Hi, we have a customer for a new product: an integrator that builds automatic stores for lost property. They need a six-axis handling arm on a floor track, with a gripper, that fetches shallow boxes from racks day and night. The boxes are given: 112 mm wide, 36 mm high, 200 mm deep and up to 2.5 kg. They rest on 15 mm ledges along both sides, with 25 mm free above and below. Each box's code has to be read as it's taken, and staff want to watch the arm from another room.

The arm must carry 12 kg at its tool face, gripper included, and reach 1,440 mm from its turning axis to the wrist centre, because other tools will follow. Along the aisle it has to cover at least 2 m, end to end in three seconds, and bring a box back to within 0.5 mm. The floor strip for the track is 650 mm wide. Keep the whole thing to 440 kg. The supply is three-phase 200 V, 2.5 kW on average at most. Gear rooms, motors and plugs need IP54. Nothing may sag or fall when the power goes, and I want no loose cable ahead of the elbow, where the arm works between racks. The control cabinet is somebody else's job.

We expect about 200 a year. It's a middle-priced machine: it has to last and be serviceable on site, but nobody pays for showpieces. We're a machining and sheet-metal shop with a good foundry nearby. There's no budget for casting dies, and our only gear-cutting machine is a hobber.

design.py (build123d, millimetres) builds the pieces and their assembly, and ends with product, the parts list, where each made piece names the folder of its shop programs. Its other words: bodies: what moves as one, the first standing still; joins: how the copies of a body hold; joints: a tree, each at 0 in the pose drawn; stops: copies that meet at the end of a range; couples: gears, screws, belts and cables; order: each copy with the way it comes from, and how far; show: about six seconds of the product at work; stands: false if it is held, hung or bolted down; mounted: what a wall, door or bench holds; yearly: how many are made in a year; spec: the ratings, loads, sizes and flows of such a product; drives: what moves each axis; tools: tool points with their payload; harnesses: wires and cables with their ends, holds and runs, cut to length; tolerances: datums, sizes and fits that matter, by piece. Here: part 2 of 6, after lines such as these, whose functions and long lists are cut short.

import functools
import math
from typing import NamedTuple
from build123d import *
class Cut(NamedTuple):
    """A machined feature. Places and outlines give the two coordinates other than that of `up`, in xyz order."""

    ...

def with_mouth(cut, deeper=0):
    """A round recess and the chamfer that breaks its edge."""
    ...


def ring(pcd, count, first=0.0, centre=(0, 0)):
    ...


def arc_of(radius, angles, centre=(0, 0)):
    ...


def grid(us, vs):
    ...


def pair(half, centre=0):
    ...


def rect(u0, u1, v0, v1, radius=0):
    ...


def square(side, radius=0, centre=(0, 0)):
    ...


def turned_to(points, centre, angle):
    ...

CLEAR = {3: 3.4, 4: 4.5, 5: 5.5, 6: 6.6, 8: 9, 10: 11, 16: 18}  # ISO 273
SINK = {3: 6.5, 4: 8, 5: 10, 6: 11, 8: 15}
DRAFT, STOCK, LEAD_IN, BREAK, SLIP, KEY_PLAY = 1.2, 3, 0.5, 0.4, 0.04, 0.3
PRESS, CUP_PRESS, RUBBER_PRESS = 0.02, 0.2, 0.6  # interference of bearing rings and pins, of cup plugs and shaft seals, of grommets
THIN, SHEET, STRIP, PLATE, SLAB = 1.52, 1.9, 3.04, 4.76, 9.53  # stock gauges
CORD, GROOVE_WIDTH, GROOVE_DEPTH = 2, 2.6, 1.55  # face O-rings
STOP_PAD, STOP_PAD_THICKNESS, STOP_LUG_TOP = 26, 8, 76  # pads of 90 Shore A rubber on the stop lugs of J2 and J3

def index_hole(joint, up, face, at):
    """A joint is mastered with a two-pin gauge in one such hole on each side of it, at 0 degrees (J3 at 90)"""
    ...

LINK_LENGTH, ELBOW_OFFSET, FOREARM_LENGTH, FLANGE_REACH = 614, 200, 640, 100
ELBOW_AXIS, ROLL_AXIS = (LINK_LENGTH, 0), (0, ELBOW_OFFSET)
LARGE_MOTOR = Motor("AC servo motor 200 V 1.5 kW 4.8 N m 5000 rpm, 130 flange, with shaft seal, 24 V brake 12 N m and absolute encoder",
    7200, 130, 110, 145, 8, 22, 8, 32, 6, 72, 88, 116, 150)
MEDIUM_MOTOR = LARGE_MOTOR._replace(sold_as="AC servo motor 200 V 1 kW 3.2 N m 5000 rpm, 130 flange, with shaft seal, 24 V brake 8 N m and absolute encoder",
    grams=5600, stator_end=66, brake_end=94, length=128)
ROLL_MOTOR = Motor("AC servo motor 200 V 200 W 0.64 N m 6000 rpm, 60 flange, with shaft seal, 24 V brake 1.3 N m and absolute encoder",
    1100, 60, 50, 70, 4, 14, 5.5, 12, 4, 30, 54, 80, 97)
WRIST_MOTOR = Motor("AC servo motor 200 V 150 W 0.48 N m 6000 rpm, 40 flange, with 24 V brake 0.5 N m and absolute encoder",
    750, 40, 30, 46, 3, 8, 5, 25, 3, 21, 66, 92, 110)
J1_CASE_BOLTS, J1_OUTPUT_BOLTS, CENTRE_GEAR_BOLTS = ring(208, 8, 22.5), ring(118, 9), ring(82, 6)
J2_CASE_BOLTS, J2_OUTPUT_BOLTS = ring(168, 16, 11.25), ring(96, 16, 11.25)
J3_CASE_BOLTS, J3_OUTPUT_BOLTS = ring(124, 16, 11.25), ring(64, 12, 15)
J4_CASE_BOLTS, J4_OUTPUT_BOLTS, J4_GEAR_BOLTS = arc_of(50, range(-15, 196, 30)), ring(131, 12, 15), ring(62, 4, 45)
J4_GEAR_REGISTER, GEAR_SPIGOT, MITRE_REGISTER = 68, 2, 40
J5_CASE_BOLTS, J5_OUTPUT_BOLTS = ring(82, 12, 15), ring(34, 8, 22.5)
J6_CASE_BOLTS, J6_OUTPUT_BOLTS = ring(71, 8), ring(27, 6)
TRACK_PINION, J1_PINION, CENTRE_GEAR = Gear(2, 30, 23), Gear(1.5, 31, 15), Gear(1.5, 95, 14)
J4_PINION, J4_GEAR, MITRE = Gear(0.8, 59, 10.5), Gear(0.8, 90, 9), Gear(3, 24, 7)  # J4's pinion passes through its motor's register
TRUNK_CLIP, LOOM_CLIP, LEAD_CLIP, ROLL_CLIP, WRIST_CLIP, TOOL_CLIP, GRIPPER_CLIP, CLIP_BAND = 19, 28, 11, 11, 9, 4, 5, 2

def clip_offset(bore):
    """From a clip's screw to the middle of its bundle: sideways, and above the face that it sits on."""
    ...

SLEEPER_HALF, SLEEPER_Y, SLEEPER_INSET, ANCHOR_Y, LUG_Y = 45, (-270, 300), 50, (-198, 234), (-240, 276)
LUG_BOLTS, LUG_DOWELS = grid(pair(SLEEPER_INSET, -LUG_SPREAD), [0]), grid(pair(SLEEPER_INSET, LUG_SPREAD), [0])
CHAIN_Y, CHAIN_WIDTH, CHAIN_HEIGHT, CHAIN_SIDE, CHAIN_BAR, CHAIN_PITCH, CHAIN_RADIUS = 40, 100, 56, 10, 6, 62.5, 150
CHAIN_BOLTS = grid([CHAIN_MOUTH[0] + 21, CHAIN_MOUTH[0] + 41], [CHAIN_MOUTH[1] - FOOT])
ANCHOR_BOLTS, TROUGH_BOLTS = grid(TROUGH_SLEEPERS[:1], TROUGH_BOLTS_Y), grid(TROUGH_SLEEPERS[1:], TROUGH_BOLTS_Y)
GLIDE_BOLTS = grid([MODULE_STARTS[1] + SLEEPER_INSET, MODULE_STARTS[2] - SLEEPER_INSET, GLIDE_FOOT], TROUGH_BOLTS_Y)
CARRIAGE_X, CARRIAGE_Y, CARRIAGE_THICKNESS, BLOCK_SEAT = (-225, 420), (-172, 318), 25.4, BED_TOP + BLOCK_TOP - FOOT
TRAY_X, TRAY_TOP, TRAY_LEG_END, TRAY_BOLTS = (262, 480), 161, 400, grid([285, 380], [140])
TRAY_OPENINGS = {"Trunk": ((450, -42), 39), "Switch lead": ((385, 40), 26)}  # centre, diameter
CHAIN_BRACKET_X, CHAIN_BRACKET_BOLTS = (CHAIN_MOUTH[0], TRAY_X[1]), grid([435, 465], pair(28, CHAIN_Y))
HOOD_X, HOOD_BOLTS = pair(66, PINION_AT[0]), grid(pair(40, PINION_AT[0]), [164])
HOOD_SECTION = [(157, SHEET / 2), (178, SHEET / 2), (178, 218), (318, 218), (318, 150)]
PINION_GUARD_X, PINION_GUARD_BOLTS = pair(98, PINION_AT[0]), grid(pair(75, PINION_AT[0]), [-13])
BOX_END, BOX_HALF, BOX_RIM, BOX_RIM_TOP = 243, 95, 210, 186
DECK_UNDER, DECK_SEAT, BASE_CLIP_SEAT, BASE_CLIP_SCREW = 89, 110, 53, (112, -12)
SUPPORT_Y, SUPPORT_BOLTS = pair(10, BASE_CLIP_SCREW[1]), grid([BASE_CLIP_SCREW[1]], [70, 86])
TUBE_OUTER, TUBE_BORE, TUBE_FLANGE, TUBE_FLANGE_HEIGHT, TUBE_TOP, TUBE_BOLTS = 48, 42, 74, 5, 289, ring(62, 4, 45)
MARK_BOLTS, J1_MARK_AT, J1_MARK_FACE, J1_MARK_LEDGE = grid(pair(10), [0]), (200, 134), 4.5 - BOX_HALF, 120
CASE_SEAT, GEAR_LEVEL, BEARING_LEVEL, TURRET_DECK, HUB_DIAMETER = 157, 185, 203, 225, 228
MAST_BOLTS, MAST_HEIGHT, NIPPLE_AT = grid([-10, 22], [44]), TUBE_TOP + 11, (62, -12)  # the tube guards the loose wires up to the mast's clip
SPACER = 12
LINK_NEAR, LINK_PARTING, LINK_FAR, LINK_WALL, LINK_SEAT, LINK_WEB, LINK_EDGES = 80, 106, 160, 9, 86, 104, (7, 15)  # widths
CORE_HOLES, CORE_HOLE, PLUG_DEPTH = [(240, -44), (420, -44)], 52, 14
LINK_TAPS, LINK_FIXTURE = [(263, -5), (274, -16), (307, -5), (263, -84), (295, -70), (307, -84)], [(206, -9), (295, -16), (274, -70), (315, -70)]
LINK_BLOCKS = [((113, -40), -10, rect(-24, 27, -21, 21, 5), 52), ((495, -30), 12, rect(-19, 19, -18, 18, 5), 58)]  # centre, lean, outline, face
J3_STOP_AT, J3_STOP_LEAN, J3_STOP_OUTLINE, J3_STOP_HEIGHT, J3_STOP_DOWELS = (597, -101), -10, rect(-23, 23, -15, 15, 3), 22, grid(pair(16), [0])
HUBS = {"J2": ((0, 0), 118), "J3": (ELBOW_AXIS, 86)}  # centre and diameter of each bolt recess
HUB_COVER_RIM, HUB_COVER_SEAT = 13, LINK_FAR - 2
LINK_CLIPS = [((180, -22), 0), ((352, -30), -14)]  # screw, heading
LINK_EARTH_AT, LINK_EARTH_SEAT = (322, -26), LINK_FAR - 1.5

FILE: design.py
LINK_CUTS = [
    Cut("J2 register", "fit", "-Y", LINK_NEAR, LINK_SEAT, 125),
    Cut("J3 register", "fit", "-Y", LINK_NEAR, LINK_SEAT, 90, [ELBOW_AXIS]),
    Cut("near core plugs", "fit", "-Y", LINK_NEAR, LINK_NEAR + PLUG_DEPTH, CORE_HOLE, CORE_HOLES),
    *[Cut("zero mark seat", "seat", "-Y", face - 2, face, 70, [centre]) for centre, _, _, face in LINK_BLOCKS],
    Cut("stop block seat", "pocket", "-Y", LINK_NEAR - 2, LINK_NEAR + 1, turned_to(rect(-32, 32, -24, 17, 9), J3_STOP_AT, J3_STOP_LEAN)),
    Cut("reducer bolts", "drill", "-Y", LINK_SEAT, LINK_WEB + STOCK, CLEAR[8], J2_OUTPUT_BOLTS + turned_to(J3_OUTPUT_BOLTS, ELBOW_AXIS, 0)),
    *with_mouth(Cut("accessory holes", "tap through", "-Y", LINK_NEAR, LINK_NEAR + LINK_WALL, 6, LINK_TAPS)),
    *[Cut("zero mark screws", "tap", "-Y", face, face + 7, 3, turned_to(MARK_BOLTS, centre, lean)) for centre, lean, _, face in LINK_BLOCKS],
    *[Cut("accessory holes", "tap", "-Y", face, face + 7, 4, turned_to(grid(pair(11), [13]), centre, lean)) for centre, lean, _, face in LINK_BLOCKS],
    Cut("stop block bolt", "tap", "-Y", LINK_NEAR + 1, LINK_NEAR + 21, 8, [J3_STOP_AT]),
    Cut("stop block dowels", "ream", "-Y", LINK_NEAR + 1, LINK_NEAR + 11, 6, turned_to(J3_STOP_DOWELS, J3_STOP_AT, J3_STOP_LEAN)),
    *[cut for joint, (centre, d) in HUBS.items()
        for cut in with_mouth(Cut(f"{joint} cover seat", "seat", "+Y", LINK_FAR, HUB_COVER_SEAT, d + 2 * HUB_COVER_RIM + 1, [centre]))],
    *[Cut(f"{joint} bolt seat", "seat", "+Y", LINK_WEB + STOCK, LINK_WEB, d - 4, [centre]) for joint, (centre, d) in HUBS.items()],
    Cut("draw bolt access", "tap through", "+Y", LINK_WEB, LINK_SEAT, 16, [(0, 0), ELBOW_AXIS]),
    Cut("grease drains", "tap through", "+Y", LINK_WEB, LINK_SEAT, 8, [(0, -18), (LINK_LENGTH, -18)]),
    Cut("far core plugs", "fit", "+Y", LINK_FAR, LINK_FAR - PLUG_DEPTH, CORE_HOLE, CORE_HOLES),
    Cut("cover screws", "tap", "+Y", HUB_COVER_SEAT, HUB_COVER_SEAT - 8, 4, [p for centre, d in HUBS.values() for p in ring(d + HUB_COVER_RIM, 4, 45, centre)]),
    Cut("earth stud seat", "sink", "+Y", LINK_FAR, LINK_EARTH_SEAT, 18, [LINK_EARTH_AT]),
    Cut("earth stud", "tap through", "+Y", LINK_EARTH_SEAT, LINK_FAR - LINK_WALL, 6, [LINK_EARTH_AT]),
    Cut("clip screws", "tap through", "+Y", LINK_FAR, LINK_FAR - LINK_WALL, 5, [screw for screw, _ in LINK_CLIPS])]
J3_STOP_CUTS = [
    Cut("bolt", "drill", "+Z", J3_STOP_HEIGHT, 0, CLEAR[8]),
    Cut("head", "sink", "+Z", J3_STOP_HEIGHT, J3_STOP_HEIGHT - 9, SINK[8]),
    Cut("dowels", "ream", "+Z", J3_STOP_HEIGHT, 0, 6, J3_STOP_DOWELS)]

# ---------------------------------------------------------------- elbow housing
ROLL_RADIUS, ROLL_ROOM, ROLL_FRONT, ROLL_REAR, COVER_END = 76, 68, -266, -114, -82
J4_SEAT, BULKHEAD, J3_MOTOR_FACE, J3_SEAT, HUB_CORNER_FACE = -237, -227, -25, 46, 18
J4_MOTOR_AT = (0, ELBOW_OFFSET - J4_PINION.pitch_radius - J4_GEAR.pitch_radius)
NECK_ROWS = [(12, -138, -40, -22, 36), (50, -182, -52, -40, 41), (88, -230, -84, -45, 44), (126, -255, -112, -53, 53), (164, -255, -120, -63, 63)]
NECK_BLEND = 12
J4_MARK_LUG, J4_MARK_LEVELS, J4_MARK_FACE = rect(-3, 11, *pair(6), 2), pair(12, ELBOW_OFFSET), -ROLL_RADIUS  # two lugs at the drum's rim mark J4's zero
NECK_ROOM, NECK_ROOM_HALF = [(-233, 184, 7), (-233, 109, 7), (-154, 50, 12), (-100, 50, 10), (-124, 96, 30), (-124, 184, 7)], 34
HUB_ROOM = [(-140, 62, 6), (-140, 30, 10), (-116, -4, 20), (-68, -44, 6), (-68, 62, 6)]
ELBOW_HUB = [(-62, -73, 40), (83, -73, 22), (83, 86, 26), (-150, 86, 8), (-156, 28, 8), (-127, -12, 30)]
ELBOW_REAR, GUARD_BOLTS, GUARD_OUTLINE = 80, grid([10], [-40, 35]), rect(-120, 30, -69, 50, 8)
HATCH_AT, HATCH, HATCH_OPENING, HATCH_FACE, HATCH_BOLTS = (-114, 41), 76, 44, -48, ring(62, 3, 30)
CAMERA_PAD, CAMERA_SEAT, CAMERA_PAD_BOLTS = (-186, -127), 290, grid([-172, -141], [0])
# One steel lug, dowelled to the hub, takes both of J3's stops, 2 degrees past its range
J3_LUG_PADS = (((195, 113, -21), 1), ((142, 102, 32), -1))  # as J2_LUG_PAD, and the side that the pad lies on
J3_LUG = [corner for (heading, radius, across), side in J3_LUG_PADS
    for corner in turned_to([(radius + side * u, across, 3) for u in (-17, 17)], (0, 0), heading)]
J3_LUG_BOLTS, J3_LUG_DOWEL, J3_LUG_GRIP = [(-115, 3), (-107, 29)], [(-101, 12)], 20
J3_LUG_CUTS = [
    Cut("bolts", "drill", "+Y", STOP_LUG_TOP, J3_SEAT, CLEAR[8], J3_LUG_BOLTS),
    Cut("heads", "sink", "+Y", STOP_LUG_TOP, J3_SEAT + J3_LUG_GRIP, SINK[8], J3_LUG_BOLTS),
    Cut("dowel", "ream", "+Y", STOP_LUG_TOP, J3_SEAT, 10, J3_LUG_DOWEL)]
J3_INLET_FACE, J3_INLET_AT = ELBOW_HUB[0][1], (0, 11)  # grease goes in on the motor's side and out at the link's hub
# J4's spur pair runs in grease in a case of one piece. O-rings close it against the reducer and the motor,
# and the guide pipe is bonded into it, so the drum cover comes off without opening it
PIPE_OUTER, PIPE_LENGTH, PIPE_LEAD_IN = 54, 185, (0.6, 2)  # turned outside, and ground where the turning seal runs
PIPE_COLLAR, PIPE_COLLAR_WIDTH, PIPE_BORE = 57.15, 4, 50.35  # collar and bore are those of the stock tube
J4_MOTOR_FACE, J4_CASE_FRONT, J4_CASE_PILOT, J4_CASE_SEAL = -218, J4_SEAT + 0.1, 86, 79
J4_GEAR_ROOM, J4_GEAR_FLOOR, J4_PINION_ROOM, J4_PINION_FLOOR, J4_CASE_LOBE = 75.5, -224.3, 52, -235.4, 28.5
J4_PORT_X, J4_MOTOR_BOLTS = (J4_SEAT + BULKHEAD) / 2, ring(ROLL_MOTOR.pcd, 4, 45, J4_MOTOR_AT)
J4_EAR_HEADING, J4_EAR_GAP, J4_EAR_HALF, J4_EAR_TIP = 60, 16, 5, 55.5  # the upper ears lie between the reducer's screws
J4_MOUNT_BOLTS = arc_of(50.5, (-30, J4_EAR_HEADING, 180 - J4_EAR_HEADING, 210), ROLL_AXIS)
# Case and motor go straight in and out through a milled window in the back of the neck, which the drum cover's chin closes
WINDOW_HALF, WINDOW_LAND = ROLL_MOTOR.flange / 2 + 2.5, 6.5
CHIN_HALF, CHIN_FACE = WINDOW_HALF + WINDOW_LAND, ROLL_REAR + 12


def round_the_motor(half, radius):
    return rect(-half, half, J4_MOTOR_AT[1] - half, J4_MOTOR_AT[1] + 20, radius)


def both_sides(half):
    return [*half, *[(-y, z, r) for y, z, r in half[::-1]]]


def round_the_pipe(radius, start, end=90):
    """Corners that round an outline about the J4 axis, from one angle to another."""
    step = (end - start) / 2
    corners = arc_of(radius / math.cos(math.radians(step / 2)), (start + step / 2, end - step / 2), ROLL_AXIS)
    return [(*corner, radius) for corner in corners]


J4_PILOT_RADIUS, J4_PILOT_ENDS = (J4_CASE_PILOT - SLIP) / 2, 40  # degrees below the axis
J4_WAIST = ELBOW_OFFSET - (J4_PILOT_RADIUS - J4_CASE_LOBE * math.cos(math.radians(J4_PILOT_ENDS))) / math.sin(math.radians(J4_PILOT_ENDS))
J4_EAR_ROOT = (J4_PILOT_RADIUS - J4_EAR_HALF * math.sin(math.radians(J4_EAR_GAP))) / math.cos(math.radians(J4_EAR_GAP))
J4_CASE_BODY = both_sides([(J4_CASE_LOBE, J4_MOTOR_AT[1] - J4_CASE_LOBE, J4_CASE_LOBE), (J4_CASE_LOBE, J4_WAIST, 5),
    *round_the_pipe(J4_PILOT_RADIUS, -J4_PILOT_ENDS)])
J4_CASE_OUTLINE = both_sides([
    (ROLL_MOTOR.flange / 2, J4_MOTOR_AT[1] - ROLL_MOTOR.flange / 2, 5), (ROLL_MOTOR.flange / 2, 158, 5), (46, 167, 5), (52, 180, 3), (J4_PILOT_RADIUS, 180, 3.5),
    *round_the_pipe(J4_PILOT_RADIUS, 0, J4_EAR_HEADING - J4_EAR_GAP),
    *turned_to(rect(J4_EAR_ROOT, J4_EAR_TIP, *pair(J4_EAR_HALF), 3.5), ROLL_AXIS, J4_EAR_HEADING),
    *round_the_pipe(J4_PILOT_RADIUS, J4_EAR_HEADING + J4_EAR_GAP)])
J4_CASE_CUTS = [
    Cut("gear room", "seat", "-X", J4_CASE_FRONT, J4_GEAR_FLOOR, J4_GEAR_ROOM, [ROLL_AXIS]),
    Cut("screws", "drill", "-X", BULKHEAD, J4_MOTOR_FACE, CLEAR[4], J4_MOUNT_BOLTS),
    Cut("pipe seat", "fit", "+X", J4_MOTOR_FACE, J4_GEAR_FLOOR - 1, PIPE_OUTER, [ROLL_AXIS]),
    Cut("motor register", "fit", "+X", J4_MOTOR_FACE, J4_PINION_FLOOR, ROLL_MOTOR.pilot, [J4_MOTOR_AT]),
    Cut("pinion room", "groove", "+X", J4_PINION_FLOOR + 13, J4_PINION_FLOOR, J4_PINION_ROOM, [J4_MOTOR_AT]),
    Cut("upper motor screws", "tap", "+X", J4_MOTOR_FACE, BULKHEAD, ROLL_MOTOR.screw, J4_MOTOR_BOLTS[:2]),
    Cut("lower motor screws", "tap through", "+X", J4_MOTOR_FACE, BULKHEAD, ROLL_MOTOR.screw, J4_MOTOR_BOLTS[2:])]
J4_PORTS = (("+Y", 0, (J4_PORT_X, ELBOW_OFFSET)), ("+Z", ELBOW_OFFSET, (J4_PORT_X, 0)))  # inlet and outlet: side, level of the axis, place
J4_CASE_PORTS = [Cut("grease way", "drill", up, axis + J4_CASE_PILOT / 2, axis + J4_GEAR.tip_radius, 4, [at]) for up, axis, at in J4_PORTS]
ELBOW_PORTS = [
    Cut("J3 grease inlet", "tap port", "-Z", J3_INLET_FACE, -50, 10, [J3_INLET_AT]),
    *[cut for up, axis, at in J4_PORTS
        for cut in with_mouth(Cut("J4 grease port", "tap port", up, axis + ROLL_RADIUS + 0.5, axis + J4_CASE_PILOT / 2 - 1, 6, [at]), 0.5)],
    index_hole("J3", "-Z", J3_INLET_FACE, (0, 36)), *with_mouth(index_hole("J4", "+Z", ELBOW_OFFSET + ROLL_RADIUS + 0.5, (-246, 0)), 0.5)]
DRUM_COVER_BOLTS, DRUM_COVER_GRIP, LEAD_HOLE_AT = arc_of(72, range(-45, 226, 54), ROLL_AXIS), 12, (0, 148)
COVER_SEAL_AT = COVER_END - 5  # the cover slides on the guide pipe over an O-ring
COVER_HUB_END = ROLL_REAR + 8
COVER_BOSS, COVER_STEP = 55, 3  # radius and height of the raised middle
ENTRY_BOLTS, ENTRY_CLIP, ENTRY_HEADING = grid([48], pair(14, ELBOW_OFFSET)), (-22, 216), -22
ENTRY_Y = clip_offset(LOOM_CLIP)[1] + SPACER + STRIP / 2
ENTRY_SECTION = [(COVER_END + STRIP / 2, 60), (COVER_END + STRIP / 2, ENTRY_Y), (COVER_END + 72, ENTRY_Y)]
ELBOW_CUTS = [
    Cut("J3 reducer face", "pocket", "+Y", J3_SEAT + STOCK, J3_SEAT, rect(-164, 91, -81, 90, 9)),
    Cut("stop lug bolts", "tap", "+Y", J3_SEAT, J3_SEAT - 17, 8, J3_LUG_BOLTS),
    Cut("stop lug dowel", "ream", "+Y", J3_SEAT, J3_SEAT - 16, 10, J3_LUG_DOWEL),
    Cut("J3 reducer register", "fit", "+Y", J3_SEAT, J3_SEAT - 24, 110),
    Cut("input gear passage", "fit", "+Y", 1, J3_MOTOR_FACE + 6, 44),
    Cut("J3 reducer bolts", "tap", "+Y", J3_SEAT, J3_SEAT - 14, 5, J3_CASE_BOLTS),
    Cut("hatch face", "seat", "-Y", HATCH_FACE - 2, HATCH_FACE, HATCH + 4, [HATCH_AT]),
    Cut("J3 motor face", "pocket", "-Y", HATCH_FACE, J3_MOTOR_FACE, square(133, 17)),
    Cut("J3 motor register", "fit", "-Y", J3_MOTOR_FACE, J3_MOTOR_FACE + 7, MEDIUM_MOTOR.pilot),
    Cut("J3 motor bolts", "tap", "-Y", J3_MOTOR_FACE, J3_MOTOR_FACE + 16, 8, ring(MEDIUM_MOTOR.pcd, 4, 45)),
    Cut("hatch screws", "tap", "-Y", HATCH_FACE, HATCH_FACE + 8, 4, turned_to(HATCH_BOLTS, HATCH_AT, 0)),
    Cut("drum front", "face", "-X", ROLL_FRONT - 4, ROLL_FRONT, square(2 * ROLL_RADIUS + 8, 0, ROLL_AXIS)),
    Cut("output flange room", "seat", "-X", ROLL_FRONT, ROLL_FRONT + 14, 145, [ROLL_AXIS]),
    Cut("J4 reducer register", "fit", "-X", ROLL_FRONT + 14, J4_SEAT, 116, [ROLL_AXIS]),
    Cut("gear case register", "fit", "-X", J4_SEAT, BULKHEAD + STOCK, J4_CASE_PILOT, [ROLL_AXIS]),
    Cut("J4 reducer bolts", "drill", "-X", J4_SEAT, BULKHEAD + STOCK, CLEAR[5], turned_to(J4_CASE_BOLTS, ROLL_AXIS, 0)),
    Cut("drum rear", "seat", "+X", ROLL_REAR + 6, ROLL_REAR, 2 * ROLL_RADIUS + 2, [ROLL_AXIS]),
    Cut("chin seat", "pocket", "+X", ROLL_REAR + 22, ROLL_REAR, round_the_motor(CHIN_HALF + 1, 11)),
    Cut("motor window", "pocket", "+X", ROLL_REAR, ROLL_REAR - 14, round_the_motor(WINDOW_HALF, 6)),
    Cut("bulkhead", "seat", "+X", BULKHEAD + STOCK, BULKHEAD, 114, [ROLL_AXIS]),
    Cut("gear case screws", "tap through", "+X", BULKHEAD, J4_SEAT, 4, J4_MOUNT_BOLTS),
    Cut("cover screws", "tap", "+X", ROLL_REAR, ROLL_REAR - 10, 4, DRUM_COVER_BOLTS),
    Cut("guard seat", "pocket", "+X", ELBOW_REAR + STOCK, ELBOW_REAR, rect(-38, 56, -78, 90, 9)),
    Cut("guard screws", "tap", "+X", ELBOW_REAR, ELBOW_REAR - 11, 5, GUARD_BOLTS),
    Cut("camera seat", "face", "+Z", CAMERA_SEAT + STOCK, CAMERA_SEAT, rect(CAMERA_PAD[0] - 2, CAMERA_PAD[1] + 2, -26, 26)),
    Cut("camera bracket screws", "tap", "+Z", CAMERA_SEAT, CAMERA_SEAT - 12, 5, CAMERA_PAD_BOLTS)]
DRUM_COVER_CUTS = [
    Cut("joint face", "face", "-X", ROLL_REAR - STOCK, ROLL_REAR, rect(*pair(ROLL_RADIUS + 2), J4_MOTOR_AT[1] - CHIN_HALF - STOCK - 1, ELBOW_OFFSET + ROLL_RADIUS + 2)),
    Cut("screws", "drill", "-X", ROLL_REAR, ROLL_REAR + DRUM_COVER_GRIP, CLEAR[4], DRUM_COVER_BOLTS),
    Cut("outer face", "face", "+X", COVER_END + 2, COVER_END, square(2 * ROLL_RADIUS, 0, ROLL_AXIS)),
    Cut("guide pipe", "fit", "+X", COVER_END, COVER_HUB_END, PIPE_OUTER + 0.6, [ROLL_AXIS]),
    Cut("pipe seal", "groove", "+X", *pair(-GROOVE_WIDTH / 2, COVER_SEAL_AT), PIPE_OUTER + 2 * GROOVE_DEPTH, [ROLL_AXIS]),
    Cut("motor lead", "seat", "+X", COVER_END, COVER_END - 12, 24, [LEAD_HOLE_AT]),
    Cut("screw heads", "sink", "+X", COVER_END, ROLL_REAR + DRUM_COVER_GRIP, 11, DRUM_COVER_BOLTS),
    Cut("bracket screws", "tap through", "+X", COVER_END, COVER_END - 10, 5, ENTRY_BOLTS)]
CAMERA_AXIS, CAMERA_RADIUS, CAMERA_NOSE, CAMERA_HOOD, CAMERA_TAIL = 378, 31, -275, -226, -88
CAMERA_FOOT, CAMERA_FOOT_HALF, CAMERA_BOLTS = (-206, -101), 22, grid([-189, -153, -118], [314])
CAMERA_BRACKET_SECTION = [(s * (CAMERA_FOOT_HALF + SHEET / 2), z)
    for s, z in ((-1, 344), (-1, CAMERA_SEAT + SHEET / 2), (1, CAMERA_SEAT + SHEET / 2), (1, 344))]

# ---------------------------------------------------------------- forearm
FOREARM_OUTLINE = [(-59, -69, 58), (160, -32, 500), (366, -37, 34), (366, 78, 9), (165, 80, 700), (-59, 52, 58)]
FORK_HALF, WEB_FACE, CHEEK_FACE, COVER_FACE, CHEEK_WALL, COVER_WALL = 53, 62, 84, 97, 7, 4  # widths
FOREARM_END, FOREARM_FLANGE, PASSAGE = 372, 76, 50
FOREARM_CONE = [(0, 312), (36, 312, 3), (48, 334, 60), (FOREARM_FLANGE, 364, 4), (FOREARM_FLANGE, FOREARM_END + 8), (0, FOREARM_END + 8)]
MOTOR_BOX, MOTOR_BOX_Z = (179, 350), (29, 73)
J5_MOTOR_AT, J6_MOTOR_AT = (286.4, 51), (203.7, 51)  # for belts of 687 and 510
MOTOR_PLATE_OUTLINE, MOTOR_PLATE_BOLTS = rect(-28, 28, -41, 19.8, 7), grid(pair(17), [-32])
CHEEK_BOLTS = [(-47, 23), (-37, -37), (48, 45), (121, 55), (245, 67), (357, 60), (353, -12), (278, -24), (189, -23), (119, -28), (56, -37)]
CHEEK_BOLT_GRIP, WRIST_CLIP_SCREW = 7, (290, 21)
COVER_INSET, COVER_DRAFT = 1, 3
COVER_DISH = [(-34, -32, 28), (100, -17, 100), (343, -14, 16), (343, 69.5, 9), (185, 69.5, 20), (128, 48.5, 30), (-34, 26, 28)]


def cheek_cuts(side, motor_at, bore):
    up = "+Y" if side > 0 else "-Y"
    return [
        Cut("cover face", "face", up, side * (CHEEK_FACE + 2), side * CHEEK_FACE, rect(-60, 368, -60, 82)),
        Cut("reducer seat", "seat", up, side * CHEEK_FACE, side * WEB_FACE, 96),
        Cut("reducer register", "fit", up, side * WEB_FACE, side * (FORK_HALF - 1), bore),
        Cut("motor plate seat", "pocket", up, side * CHEEK_FACE, side * WEB_FACE, turned_to(rect(-32, 32, -43, 20.8, 8), motor_at, 0)),
        Cut("motor plate screws", "tap through", up, side * WEB_FACE, side * FORK_HALF, 4, turned_to(MOTOR_PLATE_BOLTS, motor_at, 0)),
        Cut("cover screws", "tap", up, side * CHEEK_FACE, side * (CHEEK_FACE - 11), 4, CHEEK_BOLTS)]


# The wrist's bundle twists along the J4 axis up to a clip in the fork, and turns from there through the far cheek
ROLL_CLIP_SCREW, ROLL_PILLAR, CHEEK_HOLE, CHEEK_HOLE_AT = (178, -clip_offset(ROLL_CLIP)[0]), 45, 26, (143, 2)
TRUNNION_BOLTS, TRUNNION_FACE = ring(87, 8, 22.5), 66
FOREARM_FIXTURE = [(130, -10), (215, -10), (75, 22), (300, -8)]
FOREARM_JIG = [Cut("fixture holes", "tap through", up, side * (WEB_FACE + 2), side * FORK_HALF, 5, [*FOREARM_FIXTURE, ROLL_CLIP_SCREW])
    for up, side in (("-Y", -1), ("+Y", 1))]
FOREARM_CUTS = [
    *cheek_cuts(-1, J5_MOTOR_AT, 72),
    Cut("J5 reducer screws", "tap through", "-Y", -WEB_FACE, -FORK_HALF, 4, J5_CASE_BOLTS),
    *cheek_cuts(1, J6_MOTOR_AT, 80),
    Cut("trunnion screws", "tap through", "+Y", WEB_FACE, FORK_HALF, 4, TRUNNION_BOLTS),
    Cut("clip screw", "tap through", "+Y", WEB_FACE + 2, FORK_HALF - 4, 5, [WRIST_CLIP_SCREW]),
    Cut("cheek grommet", "seat", "+Y", FORK_HALF + 5, FORK_HALF - 1, CHEEK_HOLE, [CHEEK_HOLE_AT]),
    Cut("rear rim", "face", "+X", FOREARM_END + 6, FOREARM_END + 1.5, square(2 * FOREARM_FLANGE + 4)),
    Cut("J4 register", "fit", "+X", FOREARM_END + 1.5, FOREARM_END, 142),
    Cut("grommet seat", "fit", "+X", FOREARM_END, FOREARM_END - 13, PASSAGE),
    Cut("J4 output bolts", "tap", "+X", FOREARM_END, FOREARM_END - 9.5, 4, J4_OUTPUT_BOLTS)]
FOREARM_PORTS = [index_hole("J4", "+Z", 78.5, (356, 0)), index_hole("J5", "+Z", 58.5, (0, -60))]
MOTOR_PLATE_CUTS = [
    Cut("motor register", "drill", "+Y", STRIP, 0, WRIST_MOTOR.pilot + 0.3),
    Cut("motor screws", "drill", "+Y", STRIP, 0, CLEAR[3], ring(WRIST_MOTOR.pcd, 4, 45)),
    *[Cut("tension slot", "pocket", "+Y", STRIP, 0, rect(*pair(4.3, u), *pair(2.3, v), 2.3)) for u, v in MOTOR_PLATE_BOLTS]]


def cover_cuts(side):
    up, under = ("+Y", "-Y") if side > 0 else ("-Y", "+Y")
    return [
        Cut("joint face", "face", under, side * (CHEEK_FACE - 2), side * CHEEK_FACE, rect(-60, 368, -60, 82)),
        Cut("screws", "drill", under, side * CHEEK_FACE, side * (CHEEK_FACE + CHEEK_BOLT_GRIP), CLEAR[4], CHEEK_BOLTS),
        *with_mouth(Cut("screw heads", "sink", up, side * COVER_FACE, side * (CHEEK_FACE + CHEEK_BOLT_GRIP), SINK[4], CHEEK_BOLTS))]


# ---------------------------------------------------------------- wrist
EAR_RADIUS, EAR_FACE, WRIST_FACE, WRIST_CAP_END, GEAR_ROOM, GEAR_FLOOR = 48, 51, -81, -97, 78, 29
WRIST_OUTLINE = [(-EAR_FACE, -62, 12), (EAR_FACE, -62, 12), (EAR_FACE, 62, 42), (-EAR_FACE, 62, 42)]
WRIST_CAP_BOLTS, WRIST_CAP_GRIP = arc_of(52, (55, 90, 125, 235, 270, 305)), 11
FLANGE_BEARING, FLANGE_BEARING_AT, EAR_BEARING, GEAR_BEARING = (70, 86, 8), 66, (60, 78, 10), (55, 72, 9)
LOCK_AT = FLANGE_BEARING_AT + FLANGE_BEARING[2]
FLANGE_NOSE, FLANGE_BOLTS, LOCK_THREAD, LOCK_PITCH, LOCK_END = 62, ring(56, 8, 22.5), 68, 1, 82
TOOL_DOWEL, TOOL_DOWEL_RADIUS = 4, 28  # clocks the tool
FLANGE_SEAL, TUBE_SEAL, END_CAP = (62, 75, 8), (48, 62, 8), (47, 4)
EAR_GRIP, WRIST_CAP_BACK, CAP_SEAL_AT = 11, WRIST_FACE - 0.6, WRIST_FACE + 3  # the cap bears on the bearing's outer ring alone; an O-ring seals its spigot
# The slot between the ears is milled, which leaves a wall of 4 to the mitre gears. The end cap sits on a shoulder, in a boss within the gear's dish
SLOT_FLOOR, SLOT_STOCK, END_CAP_SEAT, EAR_BOSS, EAR_BOSS_TOP, SCREW_WAY = -23, 2, 27.5, 55, 32, 45
# A sleeve, bonded in the housing, reaches into the flange and keeps the grease out of the hollow; the flange's O-ring runs on it
SLEEVE, SLEEVE_SEAT, SLEEVE_END, HOLLOW_SEAL_AT = 53, 25, 45, 39.5
# J6 turns too far for 90 mm of wire, so the tool's lead crosses it by a capsule slip ring. Each half sits in a rubber bush, which is its coupling
SLIP_RING, SLIP_RING_STUB, SLIP_RING_AT = (22, 26), (7.8, 10), SLEEVE_END + 1  # diameters and lengths
WRIST_CUTS = [
    Cut("cap face", "face", "-X", WRIST_FACE - STOCK, WRIST_FACE, rect(-58, 58, -64, 64)),
    Cut("flange bearing", "fit", "-X", WRIST_FACE, -FLANGE_BEARING_AT, FLANGE_BEARING[1]),
    Cut("cap seal", "groove", "-X", *pair(GROOVE_WIDTH / 2, CAP_SEAL_AT), FLANGE_BEARING[1] + 2 * GROOVE_DEPTH),
    Cut("flange gear room", "seat", "-X", -FLANGE_BEARING_AT, -GEAR_FLOOR, GEAR_ROOM + 1),
    Cut("sleeve seat", "fit", "-X", -GEAR_FLOOR, -SLEEVE_SEAT, SLEEVE),
    Cut("passage", "seat", "-X", -SLEEVE_SEAT, SLOT_FLOOR + 0.5, PASSAGE),
    Cut("cap screws", "tap", "-X", WRIST_FACE, WRIST_FACE + 11, 4, WRIST_CAP_BOLTS),
    Cut("far ear", "face", "+Y", EAR_FACE + 6, EAR_FACE, rect(WRIST_FACE, 52, -64, 64)),
    Cut("ear bearing", "fit", "+Y", EAR_FACE, EAR_BOSS_TOP, GEAR_ROOM),
    Cut("room for the teeth", "channel", "+Y", EAR_BOSS_TOP, GEAR_FLOOR, (EAR_BOSS, GEAR_ROOM - 2)),
    Cut("end cap", "fit", "+Y", EAR_BOSS_TOP, END_CAP_SEAT, END_CAP[0]),
    Cut("screw way", "seat", "+Y", END_CAP_SEAT, 20, SCREW_WAY),
    Cut("screw head room", "seat", "+Y", -20, 3 + EAR_GRIP - EAR_FACE, SCREW_WAY),
    Cut("slot", "pocket", "+X", EAR_RADIUS + 1, SLOT_FLOOR, rect(*pair(PASSAGE / 2), -62, 62, 9)),
    Cut("near ear", "face", "-Y", -EAR_FACE - 6, -EAR_FACE, rect(WRIST_FACE, 52, -64, 64)),
    Cut("J5 register", "fit", "-Y", -EAR_FACE, 3 - EAR_FACE, 60),
    Cut("J5 output screws", "drill", "-Y", 3 - EAR_FACE, 3 + EAR_GRIP - EAR_FACE, CLEAR[5], J5_OUTPUT_BOLTS)]
WRIST_PORT_AT, WRIST_PORT_FACE = (-50, 0), WRIST_OUTLINE[2][1]  # grease goes in below and out above, between the cheeks
WRIST_PORTS = [*[Cut("grease port", "tap port", up, s * WRIST_PORT_FACE, s * (GEAR_ROOM / 2 - 1), 8, [WRIST_PORT_AT]) for up, s in (("+Z", 1), ("-Z", -1))],
    index_hole("J5", "+Z", EAR_RADIUS + 0.5, (0, -38))]
WRIST_CAP_CUTS = [
    Cut("lock ring room", "seat", "+X", -LOCK_AT, -LOCK_END - 3, 81),
    Cut("nose passage", "seat", "+X", -LOCK_END - 3, WRIST_CAP_END, FLANGE_NOSE + 4),
    Cut("screws", "drill", "+X", WRIST_FACE, WRIST_CAP_END, CLEAR[4], WRIST_CAP_BOLTS),
    Cut("seal", "fit", "-X", WRIST_CAP_END, WRIST_CAP_END + FLANGE_SEAL[2], FLANGE_SEAL[1]),
    Cut("screw heads", "sink", "-X", WRIST_CAP_END, WRIST_FACE - WRIST_CAP_GRIP, SINK[4], WRIST_CAP_BOLTS)]
WRIST_CAP_PORTS = [index_hole("J6", "-Y", -EAR_FACE, (-88, 0))]  # its mate is the flange's dowel hole

# ---------------------------------------------------------------- gripper
ADAPTER_BACK, ADAPTER_FACE, GRIPPER_HALF = -98, -111, 34  # width
ADAPTER_OUTLINE = [(-GRIPPER_HALF, -180, 6), (GRIPPER_HALF, -180, 6), (GRIPPER_HALF, 34, 20), (-GRIPPER_HALF, 34, 20)]
ADAPTER_BOLTS, ADAPTER_DOWELS, ADAPTER_GRIP = grid(pair(22), [-82, -148]), grid([0], [-82, -148]), 5
GRIPPER_SHELF, ROD_X = -58, -188

JAW_OPENS, JAW_SHUTS, BOX_HEIGHT = 35, 10, 36  # from the parked place: the mouth runs from 1 to 46
BLADE_FACE, FINGER_FACE, GRIP_PAD, BLADE_PAD_X, FINGER_PAD_X = -29, -14, 2, (-372, -230), (-310, -234)  # parallel faces with rubber pads
JAW_MOUTH = FINGER_FACE - BLADE_FACE - 2 * GRIP_PAD
FRAME_OUTLINE = [(-215, -185, 4), (ADAPTER_FACE, -185, 4), (ADAPTER_FACE, 30, 3), (-170, 30, 2), (-170, GRIPPER_SHELF, 8), (-215, GRIPPER_SHELF, 2)]
FRAME_ROOM = [(-206, -177, 8), (-123, -177, 8), (-123, 24, 8), (-163, 24, 8), (-163, -68, 8), (-206, -68, 8)]
GRIPPER_COVER_OUTLINE = [(-215, -185, 4), (ADAPTER_FACE, -185, 4), (ADAPTER_FACE, 30, 3), (-223, 30, 2), (-223, -4, 2),
    (-170, -4, 2), (-170, GRIPPER_SHELF, 2), (-215, GRIPPER_SHELF, 2)]
GRIPPER_COVER_BOLTS = grid([-210, -118], [-103, -163])
TINE_OUTLINE = [(-390, -31, 1), (-376, -40, 10), (-226, -44, 8), (-214, GRIPPER_SHELF, 0), (-179, GRIPPER_SHELF, 0),
    (-179, -47, 1), (-208, -47, 8), (-226, BLADE_FACE, 6), (-378, BLADE_FACE, 10)]
TINE_THICKNESS, TINE_Y, TINE_BOLTS = 12, 28, [-187, -200]
FINGER_THICKNESS, ROD_DIAMETER, ROD_TOP = 14, 10, -34
# The finger's tail passes a slot in the frame and rides on a miniature guide (MGN12H, screws 12.9), so the rod only pushes and pulls
GUIDE_X, GUIDE_Z, GUIDE_HEIGHT, GUIDE_PITCH, GUIDE_GRIP = -145, -62, 13, 25, 3.5
GUIDE_RAIL, GUIDE_BLOCK, GUIDE_BLOCK_BODY = (12, 8, 95), (27, 10, 45.4), 32.4  # width, height, length; the block without its end caps
GUIDE_SEAT, GUIDE_MIDDLE = -FINGER_THICKNESS / 2 - GUIDE_HEIGHT, GUIDE_Z + (JAW_OPENS - JAW_SHUTS) / 2
GUIDE_RAIL_BOLTS = [(GUIDE_X, GUIDE_MIDDLE + GUIDE_PITCH * (k - 1.5)) for k in range(4)]
GUIDE_BLOCK_BOLTS = grid(pair(10, GUIDE_X), pair(10, GUIDE_Z))
TAIL_X, TAIL_Z, TAIL_FACE = pair(15, GUIDE_X), pair(15, GUIDE_Z), 2
FINGER_OUTLINE = [(-312, FINGER_FACE, 2), (-230, FINGER_FACE, 8), (-202, -44, 4), (TAIL_X[0], -44, 3.5), (TAIL_X[0], TAIL_Z[0], 2),
    (TAIL_X[1], TAIL_Z[0], 2), (TAIL_X[1], TAIL_Z[1], 2), (-150, -25, 8), (-196, -18, 20), (-224, -4, 30), (-312, -5, 3)]
FINGER_SLOT = rect(*pair(FINGER_THICKNESS / 2 + 1), GRIPPER_SHELF + 1, 16, 5)
# A web on the near side carries the rail; the actuator goes in through the window below it
FRAME_WINDOW = [*FRAME_ROOM[:2], (-123, -72, 6), (-138, -72, 6), (-138, -100, 6), (-163, -100, 6), *FRAME_ROOM[4:]]
GRIPPER_CLIP_SEAT, GRIPPER_CLIP_SCREW = 22, (-117.5, -45)  # the clip keeps both leads off the finger's tail
BLADE_PAD_OUTLINE, FINGER_PAD_OUTLINE = rect(*BLADE_PAD_X, *pair(TINE_THICKNESS / 2), 2), rect(*FINGER_PAD_X, *pair(FINGER_THICKNESS / 2), 2)
ACTUATOR_SIZE, ACTUATOR_TOP, ACTUATOR_BOLTS = (20, 44, 74), -68, grid([ROD_X], pair(15))
ROD_GUIDE, ROD_COLLAR = 12, 12
COLLAR_TOP = ACTUATOR_TOP - ROD_GUIDE - JAW_OPENS
# The reader stands against the far cover, and the finger rises beside it
READER_X, READER_Y, READER_Z, READER_PLUG, READER_BOLTS = (-222, -170), (9, GRIPPER_HALF), (-3, 29), (16, 8), grid([26], [1.5, 11.5])
ADAPTER_CUTS = [
    Cut("flange register", "fit", "+X", ADAPTER_BACK, -FLANGE_REACH, FLANGE_NOSE),
    Cut("cable passage", "seat", "+X", -FLANGE_REACH, ADAPTER_FACE, 40),
    Cut("flange screws", "drill", "+X", -FLANGE_REACH, ADAPTER_FACE, CLEAR[4], FLANGE_BOLTS),
    Cut("frame screws", "drill", "+X", ADAPTER_BACK, ADAPTER_FACE, CLEAR[5], ADAPTER_BOLTS),
    Cut("frame screw heads", "sink", "+X", ADAPTER_BACK, ADAPTER_BACK - 6, SINK[5], ADAPTER_BOLTS),
    Cut("dowels", "ream", "+X", ADAPTER_BACK, ADAPTER_FACE, 6, ADAPTER_DOWELS),
    Cut("tool dowel", "ream", "+X", -FLANGE_REACH, -FLANGE_REACH - 5, TOOL_DOWEL, [(0, TOOL_DOWEL_RADIUS)]),
    Cut("flange screw heads", "sink", "-X", ADAPTER_FACE, -FLANGE_REACH - ADAPTER_GRIP, SINK[4], FLANGE_BOLTS)]
FRAME_CUTS = [
    Cut("room", "pocket", "+Y", GRIPPER_HALF, GUIDE_SEAT, FRAME_ROOM),
    Cut("clip seat", "pocket", "+Y", GRIPPER_HALF, GRIPPER_CLIP_SEAT, rect(*pair(14, GRIPPER_CLIP_SCREW[0]), *pair(10, GRIPPER_CLIP_SCREW[1]), 6)),
    Cut("clip screw", "tap", "+Y", GRIPPER_CLIP_SEAT, GRIPPER_CLIP_SEAT - 10, 5, [GRIPPER_CLIP_SCREW]),
    Cut("rail screws", "tap", "+Y", GUIDE_SEAT, GUIDE_SEAT - 8, 3, GUIDE_RAIL_BOLTS),
    Cut("window", "pocket", "-Y", -GRIPPER_HALF, GUIDE_SEAT + 0.5, FRAME_WINDOW),
    Cut("far cover screws", "tap", "+Y", GRIPPER_HALF, GRIPPER_HALF - 7, 3, GRIPPER_COVER_BOLTS),
    Cut("near cover screws", "tap", "-Y", -GRIPPER_HALF, 7 - GRIPPER_HALF, 3, GRIPPER_COVER_BOLTS),
    Cut("cable passage", "seat", "+X", ADAPTER_FACE, -125, 30),
    Cut("driver access", "drill", "+X", ADAPTER_FACE, -123, 8, READER_BOLTS),
    Cut("adapter screws", "tap through", "+X", ADAPTER_FACE, -123, 5, ADAPTER_BOLTS),
    Cut("dowels", "ream", "+X", ADAPTER_FACE, ADAPTER_FACE - 7, 6, ADAPTER_DOWELS),
    Cut("finger slot", "pocket", "-X", -175, -162, FINGER_SLOT),
    Cut("reader screws", "drill", "-X", -170, -163, CLEAR[4], READER_BOLTS),
    Cut("reader plug", "drill", "-X", -170, -163, 11, [READER_PLUG]),
    Cut("rod", "drill", "+Z", GRIPPER_SHELF, ACTUATOR_TOP, ROD_DIAMETER + 2, [(ROD_X, 0)]),
    Cut("actuator screws", "drill", "+Z", GRIPPER_SHELF, ACTUATOR_TOP, CLEAR[4], ACTUATOR_BOLTS),
    Cut("tine screws", "tap through", "+Z", GRIPPER_SHELF, ACTUATOR_TOP - 1, 4, grid(TINE_BOLTS, pair(TINE_Y)))]
TINE_CUTS = [Cut("screws", "drill", "-Z", GRIPPER_SHELF, -47, CLEAR[4], grid(TINE_BOLTS, [0]))]
FINGER_CUTS = [
    Cut("tail", "pocket", "+Y", FINGER_THICKNESS / 2, TAIL_FACE, rect(TAIL_X[0] - 9, TAIL_X[1] + 9, TAIL_Z[0] - 9, TAIL_Z[1] - 1, 8)),
    Cut("block screws", "drill", "+Y", TAIL_FACE, -FINGER_THICKNESS / 2, CLEAR[3], GUIDE_BLOCK_BOLTS),
    Cut("screw", "drill", "-Z", -44, -19, CLEAR[5], [(ROD_X, 0)]),
    Cut("rod socket", "sink", "-Z", -44, ROD_TOP, ROD_DIAMETER + 0.1, [(ROD_X, 0)]),
    Cut("screw head", "sink", "+Z", -18, -27, SINK[5], [(ROD_X, 0)])]


# ---------------------------------------------------------------- turned pieces: outside and bore as (radius, z), bottom to top
class Turned(NamedTuple):
    outside: list
    bore: list


def broken(steps, inward):
    """Steps (diameter, from, to) as a profile whose two ends have a lead-in."""
    points = [(d / 2, z) for d, *ends in steps for z in ends]
    (r0, z0), (r1, z1), by = points[0], points[-1], BREAK * inward
    return [(r0 - by, z0), (r0, z0 + BREAK), *points[1:-1], (r1, z1 - BREAK), (r1 - by, z1)]


def stepped(outside, bore):
    return Turned(broken(outside, 1), broken(bore, -1))


PINION_RECESS, J1_PINION_LENGTH, J4_PINION_HUB, CENTRE_GEAR_GRIP = 7.5, 32, 7, 8.5
TRACK_PINION_BLANK = stepped([(2 * TRACK_PINION.tip_radius, 0, TRACK_PINION.width)], [(22, 0, TRACK_PINION.width)])
J1_PINION_BLANK = stepped([(2 * J1_PINION.tip_radius, 0, J1_PINION.width), (36, J1_PINION.width, J1_PINION_LENGTH)],
    [(31, 0, PINION_RECESS), (LARGE_MOTOR.shaft, PINION_RECESS, J1_PINION_LENGTH)])
CENTRE_GEAR_BLANK = stepped([(2 * CENTRE_GEAR.tip_radius, 0, CENTRE_GEAR.width)], [(60, 0, CENTRE_GEAR.width)])
CENTRE_GEAR_CUTS = [Cut("bolts", "drill", "+Z", CENTRE_GEAR.width, 0, CLEAR[5], CENTRE_GEAR_BOLTS),
    Cut("heads", "sink", "+Z", CENTRE_GEAR.width, CENTRE_GEAR_GRIP, SINK[5], CENTRE_GEAR_BOLTS)]
J4_PINION_BLANK = stepped([(2 * J4_PINION.tip_radius, 0, J4_PINION.width)], [(ROLL_MOTOR.shaft, 0, J4_PINION_HUB), (21, J4_PINION_HUB, J4_PINION.width)])
J4_GEAR_SPIGOT = (J4_GEAR_REGISTER - SLIP / 2, -1 - GEAR_SPIGOT, 0)
J4_GEAR_BLANK = stepped([J4_GEAR_SPIGOT, (2 * J4_GEAR.tip_radius, 0, J4_GEAR.width)], [(55.4, J4_GEAR_SPIGOT[1], J4_GEAR.width)])
J4_GEAR_CUTS = [Cut("bolts", "drill", "+Z", J4_GEAR.width, J4_GEAR_SPIGOT[1], CLEAR[3], J4_GEAR_BOLTS)]
TUBE_FOOT = DECK_UNDER - TUBE_FLANGE_HEIGHT
CABLE_TUBE = Turned(
    broken([(TUBE_FLANGE, TUBE_FOOT, DECK_UNDER), (TUBE_OUTER - SLIP, DECK_UNDER, TUBE_TOP)], 1),
    [(TUBE_BORE / 2 + 4, TUBE_FOOT), (TUBE_BORE / 2 + 1.5, TUBE_FOOT + 2), (TUBE_BORE / 2, TUBE_FOOT + 7),
        (TUBE_BORE / 2, TUBE_TOP - 3), (TUBE_BORE / 2 + 1, TUBE_TOP)])
TUBE_GROOVE = (TUBE_OUTER - 2 * GROOVE_DEPTH, *pair(1.325, DECK_UNDER + 10))  # root, from, to
CABLE_TUBE_CUTS = [Cut("screws", "drill", "-Z", TUBE_FOOT, DECK_UNDER, CLEAR[4], TUBE_BOLTS)]
PIPE_FRONT = COVER_END - PIPE_LENGTH
PIPE_SHOULDER, PIPE_RADIUS = J4_MOTOR_FACE - PIPE_FRONT, (PIPE_OUTER - SLIP) / 2
GUIDE_PIPE = Turned(
    [(PIPE_RADIUS - PIPE_LEAD_IN[0], 0), (PIPE_RADIUS, PIPE_LEAD_IN[1]), (PIPE_RADIUS, PIPE_SHOULDER), (PIPE_COLLAR / 2, PIPE_SHOULDER),
     (PIPE_COLLAR / 2, PIPE_SHOULDER + PIPE_COLLAR_WIDTH), (PIPE_RADIUS, PIPE_SHOULDER + PIPE_COLLAR_WIDTH),
     (PIPE_RADIUS, PIPE_LENGTH - PIPE_LEAD_IN[1]), (PIPE_RADIUS - PIPE_LEAD_IN[0], PIPE_LENGTH)],
    [(PIPE_BORE / 2, 0), (PIPE_BORE / 2, PIPE_LENGTH)])
SLEEVE_RADIUS = (SLEEVE - SLIP) / 2
SEAL_SLEEVE = Turned(
    [(SLEEVE_RADIUS - BREAK, SLEEVE_SEAT), (SLEEVE_RADIUS, SLEEVE_SEAT + BREAK),
     (SLEEVE_RADIUS, SLEEVE_END - PIPE_LEAD_IN[1]), (SLEEVE_RADIUS - PIPE_LEAD_IN[0], SLEEVE_END)],
    [(PASSAGE / 2, SLEEVE_SEAT), (PASSAGE / 2, SLEEVE_END)])
EAR_BEARING_AT = EAR_FACE - EAR_BEARING[2]
TRUNNION = stepped([(EAR_BEARING[0] + PRESS, EAR_BEARING_AT, EAR_FACE), (65, EAR_FACE, FORK_HALF),
    (80 - SLIP, FORK_HALF, WEB_FACE), (94, WEB_FACE, TRUNNION_FACE)],
                   [(52, EAR_BEARING_AT, 54.5), (62, 54.5, TRUNNION_FACE)])
TRUNNION_CUTS = [Cut("screws", "drill", "+Z", TRUNNION_FACE, WEB_FACE, CLEAR[4], TRUNNION_BOLTS),
    Cut("reducer screws", "tap", "+Z", TRUNNION_FACE, TRUNNION_FACE - 8, 3, J6_CASE_BOLTS)]
# Both mitre gears have their cone's apex on z = 0.
MITRE_CONE = MITRE.pitch_radius * math.sqrt(2)
MITRE_TOE = 1 - MITRE.width / MITRE_CONE
MITRE_HEEL_TIP = (MITRE.pitch_radius + MITRE.module / math.sqrt(2), MITRE.pitch_radius - MITRE.module / math.sqrt(2))
MITRE_FRONT = GEAR_FLOOR + 0.8  # the teeth are faced off at the toe
MITRE_TOE_TIP = (MITRE_FRONT * MITRE_HEEL_TIP[0] / MITRE_HEEL_TIP[1], MITRE_FRONT)
MITRE_DISH = [(31.8, MITRE_FRONT), (28, 33.6)]
MITRE_BACK, MITRE_SEAT, MITRE_GRIP = 40, 48, 9
# The teeth are cut in steel that is already hard, so no heat moves them afterwards. A shim behind each gear is ground at assembly
# until both apexes meet. With errors of pitch and run-out the backlash is 0.03 to 0.09: 3 to 9 minutes at the tool.
MITRE_BACKLASH, SHIM = 0.06, 1
GEAR_SHIM, FLANGE_SHIM = (MITRE_REGISTER - 1, 14), (76, FLANGE_BEARING[0] + 0.2)  # outside, bore
FLANGE_SHOULDER = FLANGE_BEARING_AT - SHIM
MITRE_GEAR_BLANK = Turned(
    [MITRE_TOE_TIP, MITRE_HEEL_TIP, (MITRE_HEEL_TIP[0], MITRE_BACK), (24, MITRE_BACK), (24, MITRE_SEAT + 4)],
    [*MITRE_DISH, (7, MITRE_DISH[1][1]), (7, MITRE_SEAT), (MITRE_REGISTER / 2, MITRE_SEAT), (MITRE_REGISTER / 2, MITRE_SEAT + 4 - LEAD_IN),
        (MITRE_REGISTER / 2 + LEAD_IN, MITRE_SEAT + 4)])
MITRE_GEAR_CUTS = [Cut("screws", "drill", "-Z", MITRE_DISH[1][1], MITRE_SEAT, CLEAR[4], J6_OUTPUT_BOLTS),
    Cut("heads", "sink", "-Z", MITRE_DISH[1][1], MITRE_SEAT - MITRE_GRIP, SINK[4], J6_OUTPUT_BOLTS)]
THREAD_RELIEF = (LOCK_THREAD - 1.6, LOCK_AT - 0.5, LOCK_AT + 1.5)
SLEEVE_ROOM, HOLLOW_SEAL_GROOVE = SLEEVE + 0.4, SLEEVE + 3.3
FLANGE_SHAFT_BLANK = Turned(
    [MITRE_TOE_TIP, MITRE_HEEL_TIP, (MITRE_HEEL_TIP[0], FLANGE_SHOULDER), (FLANGE_BEARING[0] / 2, FLANGE_SHOULDER),
        (FLANGE_BEARING[0] / 2, THREAD_RELIEF[1]), (LOCK_THREAD / 2, THREAD_RELIEF[1]),
     (LOCK_THREAD / 2, LOCK_END - 0.8), (LOCK_THREAD / 2 - 0.8, LOCK_END), ((FLANGE_NOSE - SLIP) / 2, LOCK_END),
     ((FLANGE_NOSE - SLIP) / 2, FLANGE_REACH - 0.3), (FLANGE_NOSE / 2 - 0.3, FLANGE_REACH)],
    [*MITRE_DISH, (SLEEVE_ROOM / 2 + LEAD_IN, MITRE_DISH[1][1]), (SLEEVE_ROOM / 2, MITRE_DISH[1][1] + LEAD_IN), (SLEEVE_ROOM / 2, SLEEVE_END + 1),
     (PASSAGE / 2, SLEEVE_END + 1), (PASSAGE / 2, FLANGE_REACH)])
FLANGE_SHAFT_CUTS = [Cut("tool screws", "tap", "+Z", FLANGE_REACH, FLANGE_REACH - 8.5, 4, FLANGE_BOLTS),
    Cut("tool dowel", "ream", "+Z", FLANGE_REACH, FLANGE_REACH - 6, TOOL_DOWEL, [(0, -TOOL_DOWEL_RADIUS)]),
    Cut("hollow seal", "groove", "-Z", *pair(GROOVE_WIDTH / 2, HOLLOW_SEAL_AT), HOLLOW_SEAL_GROOVE)]
LOCK_RING = stepped([(75, LOCK_AT, LOCK_AT + 1), (79, LOCK_AT + 1, LOCK_END)], [(LOCK_THREAD, LOCK_AT, LOCK_END)])
LOCK_RING_CUTS = [Cut("spanner holes", "sink", "+Z", LOCK_END, LOCK_END - 4, 3, ring(73.5, 4))]


# ---------------------------------------------------------------- holes in sheet pieces
def holes(axis, thickness, screw, at):
    return [Cut("screws", "drill", "+" + axis, thickness, 0, CLEAR[screw], at)]


HUB_COVERS = {joint: (recess + 2 * HUB_COVER_RIM, holes("Z", SHEET, 4, ring(recess + HUB_COVER_RIM, 4, 45))) for joint, (_, recess) in HUBS.items()}
MARK_CUTS, HATCH_CUTS = holes("Z", THIN, 3, MARK_BOLTS), holes("Z", STRIP, 4, HATCH_BOLTS)
GUARD_CUTS, GRIPPER_COVER_CUTS = holes("X", PLATE, 5, GUARD_BOLTS), holes("Y", THIN, 3, GRIPPER_COVER_BOLTS)
GEAR_SHIM_CUTS = [Cut("bore", "drill", "+Z", SHIM, 0, GEAR_SHIM[1]), *holes("Z", SHIM, 4, J6_OUTPUT_BOLTS)]
FLANGE_SHIM_CUTS = [Cut("bore", "drill", "+Z", SHIM, 0, FLANGE_SHIM[1])]
LUG_OUTLINE = rect(*pair(SLEEPER_INSET + 30), -18, 18, 5)
LUG_CUTS = [Cut("bolts", "drill", "+Z", SLAB, 0, CLEAR[8], LUG_BOLTS), Cut("dowels", "ream", "+Z", SLAB, -3, 8, LUG_DOWELS)]
TROUGH_CUTS, GLIDE_CUTS, SHELF_CUTS = (holes("Z", SHEET, 6, bolts) for bolts in (TROUGH_BOLTS, GLIDE_BOLTS + ANCHOR_BOLTS, GLIDE_BOLTS))
TRAY_CUTS = [
    Cut("short leg", "pocket", "+Y", 160, 102, rect(TRAY_LEG_END, TRAY_X[1], 0, TRAY_TOP)),
    *[Cut("cable opening", "drill", "+Z", TRAY_TOP, TRAY_TOP - PLATE, diameter, [centre]) for centre, diameter in TRAY_OPENINGS.values()],
    Cut("foot screws", "drill", "+Z", PLATE, 0, CLEAR[6], TRAY_BOLTS),
    Cut("bracket screws", "drill", "+Z", TRAY_TOP, TRAY_TOP - PLATE, CLEAR[5], CHAIN_BRACKET_BOLTS)]
CHAIN_BRACKET_CUTS = [
    Cut("foot screws", "drill", "+Z", TRAY_TOP + STRIP, TRAY_TOP, CLEAR[5], CHAIN_BRACKET_BOLTS),
    Cut("chain screws", "drill", "+Y", *pair(-CHAIN_WIDTH, CHAIN_Y), CLEAR[6], CHAIN_BOLTS)]
HOOD_CUTS = [Cut("foot screws", "drill", "+Z", SHEET, 0, CLEAR[6], HOOD_BOLTS),
    Cut("plug notch", "pocket", "+Y", *pair(SHEET, HOOD_SECTION[1][0]), rect(344, HOOD_X[1] + 10, 130, 198, 5))]
PINION_GUARD_CUTS = [Cut("screws", "drill", "+Y", CARRIAGE_Y[1] + SHEET, CARRIAGE_Y[1], CLEAR[5], PINION_GUARD_BOLTS)]
SUPPORT_CUTS = [
    Cut("foot screws", "drill", "+X", BOX_END, BOX_END - STRIP, CLEAR[4], SUPPORT_BOLTS),
    Cut("clip screw", "drill", "-Z", BASE_CLIP_SEAT, BASE_CLIP_SEAT + STRIP, CLEAR[5], [BASE_CLIP_SCREW])]
MAST_X, MAST_CLIP, MAST_STANDOFF = (-18, 30), (clip_offset(TRUNK_CLIP)[0], MAST_HEIGHT), 15
MAST_Y, MAST_FOOT = clip_offset(TRUNK_CLIP)[1] + MAST_STANDOFF + STRIP / 2, TURRET_DECK + SPACER + STRIP / 2
MAST_SECTION = [(MAST_Y, MAST_HEIGHT + 10), (MAST_Y, MAST_FOOT), (56, MAST_FOOT)]
MAST_CUTS = [
    Cut("foot screws", "drill", "+Z", MAST_HEIGHT, TURRET_DECK, CLEAR[5], MAST_BOLTS),
    Cut("clip screw", "drill", "-Y", *pair(STRIP / 2, MAST_SECTION[0][0]), CLEAR[5], [MAST_CLIP])]
ENTRY_Z = pair(30, ELBOW_OFFSET)
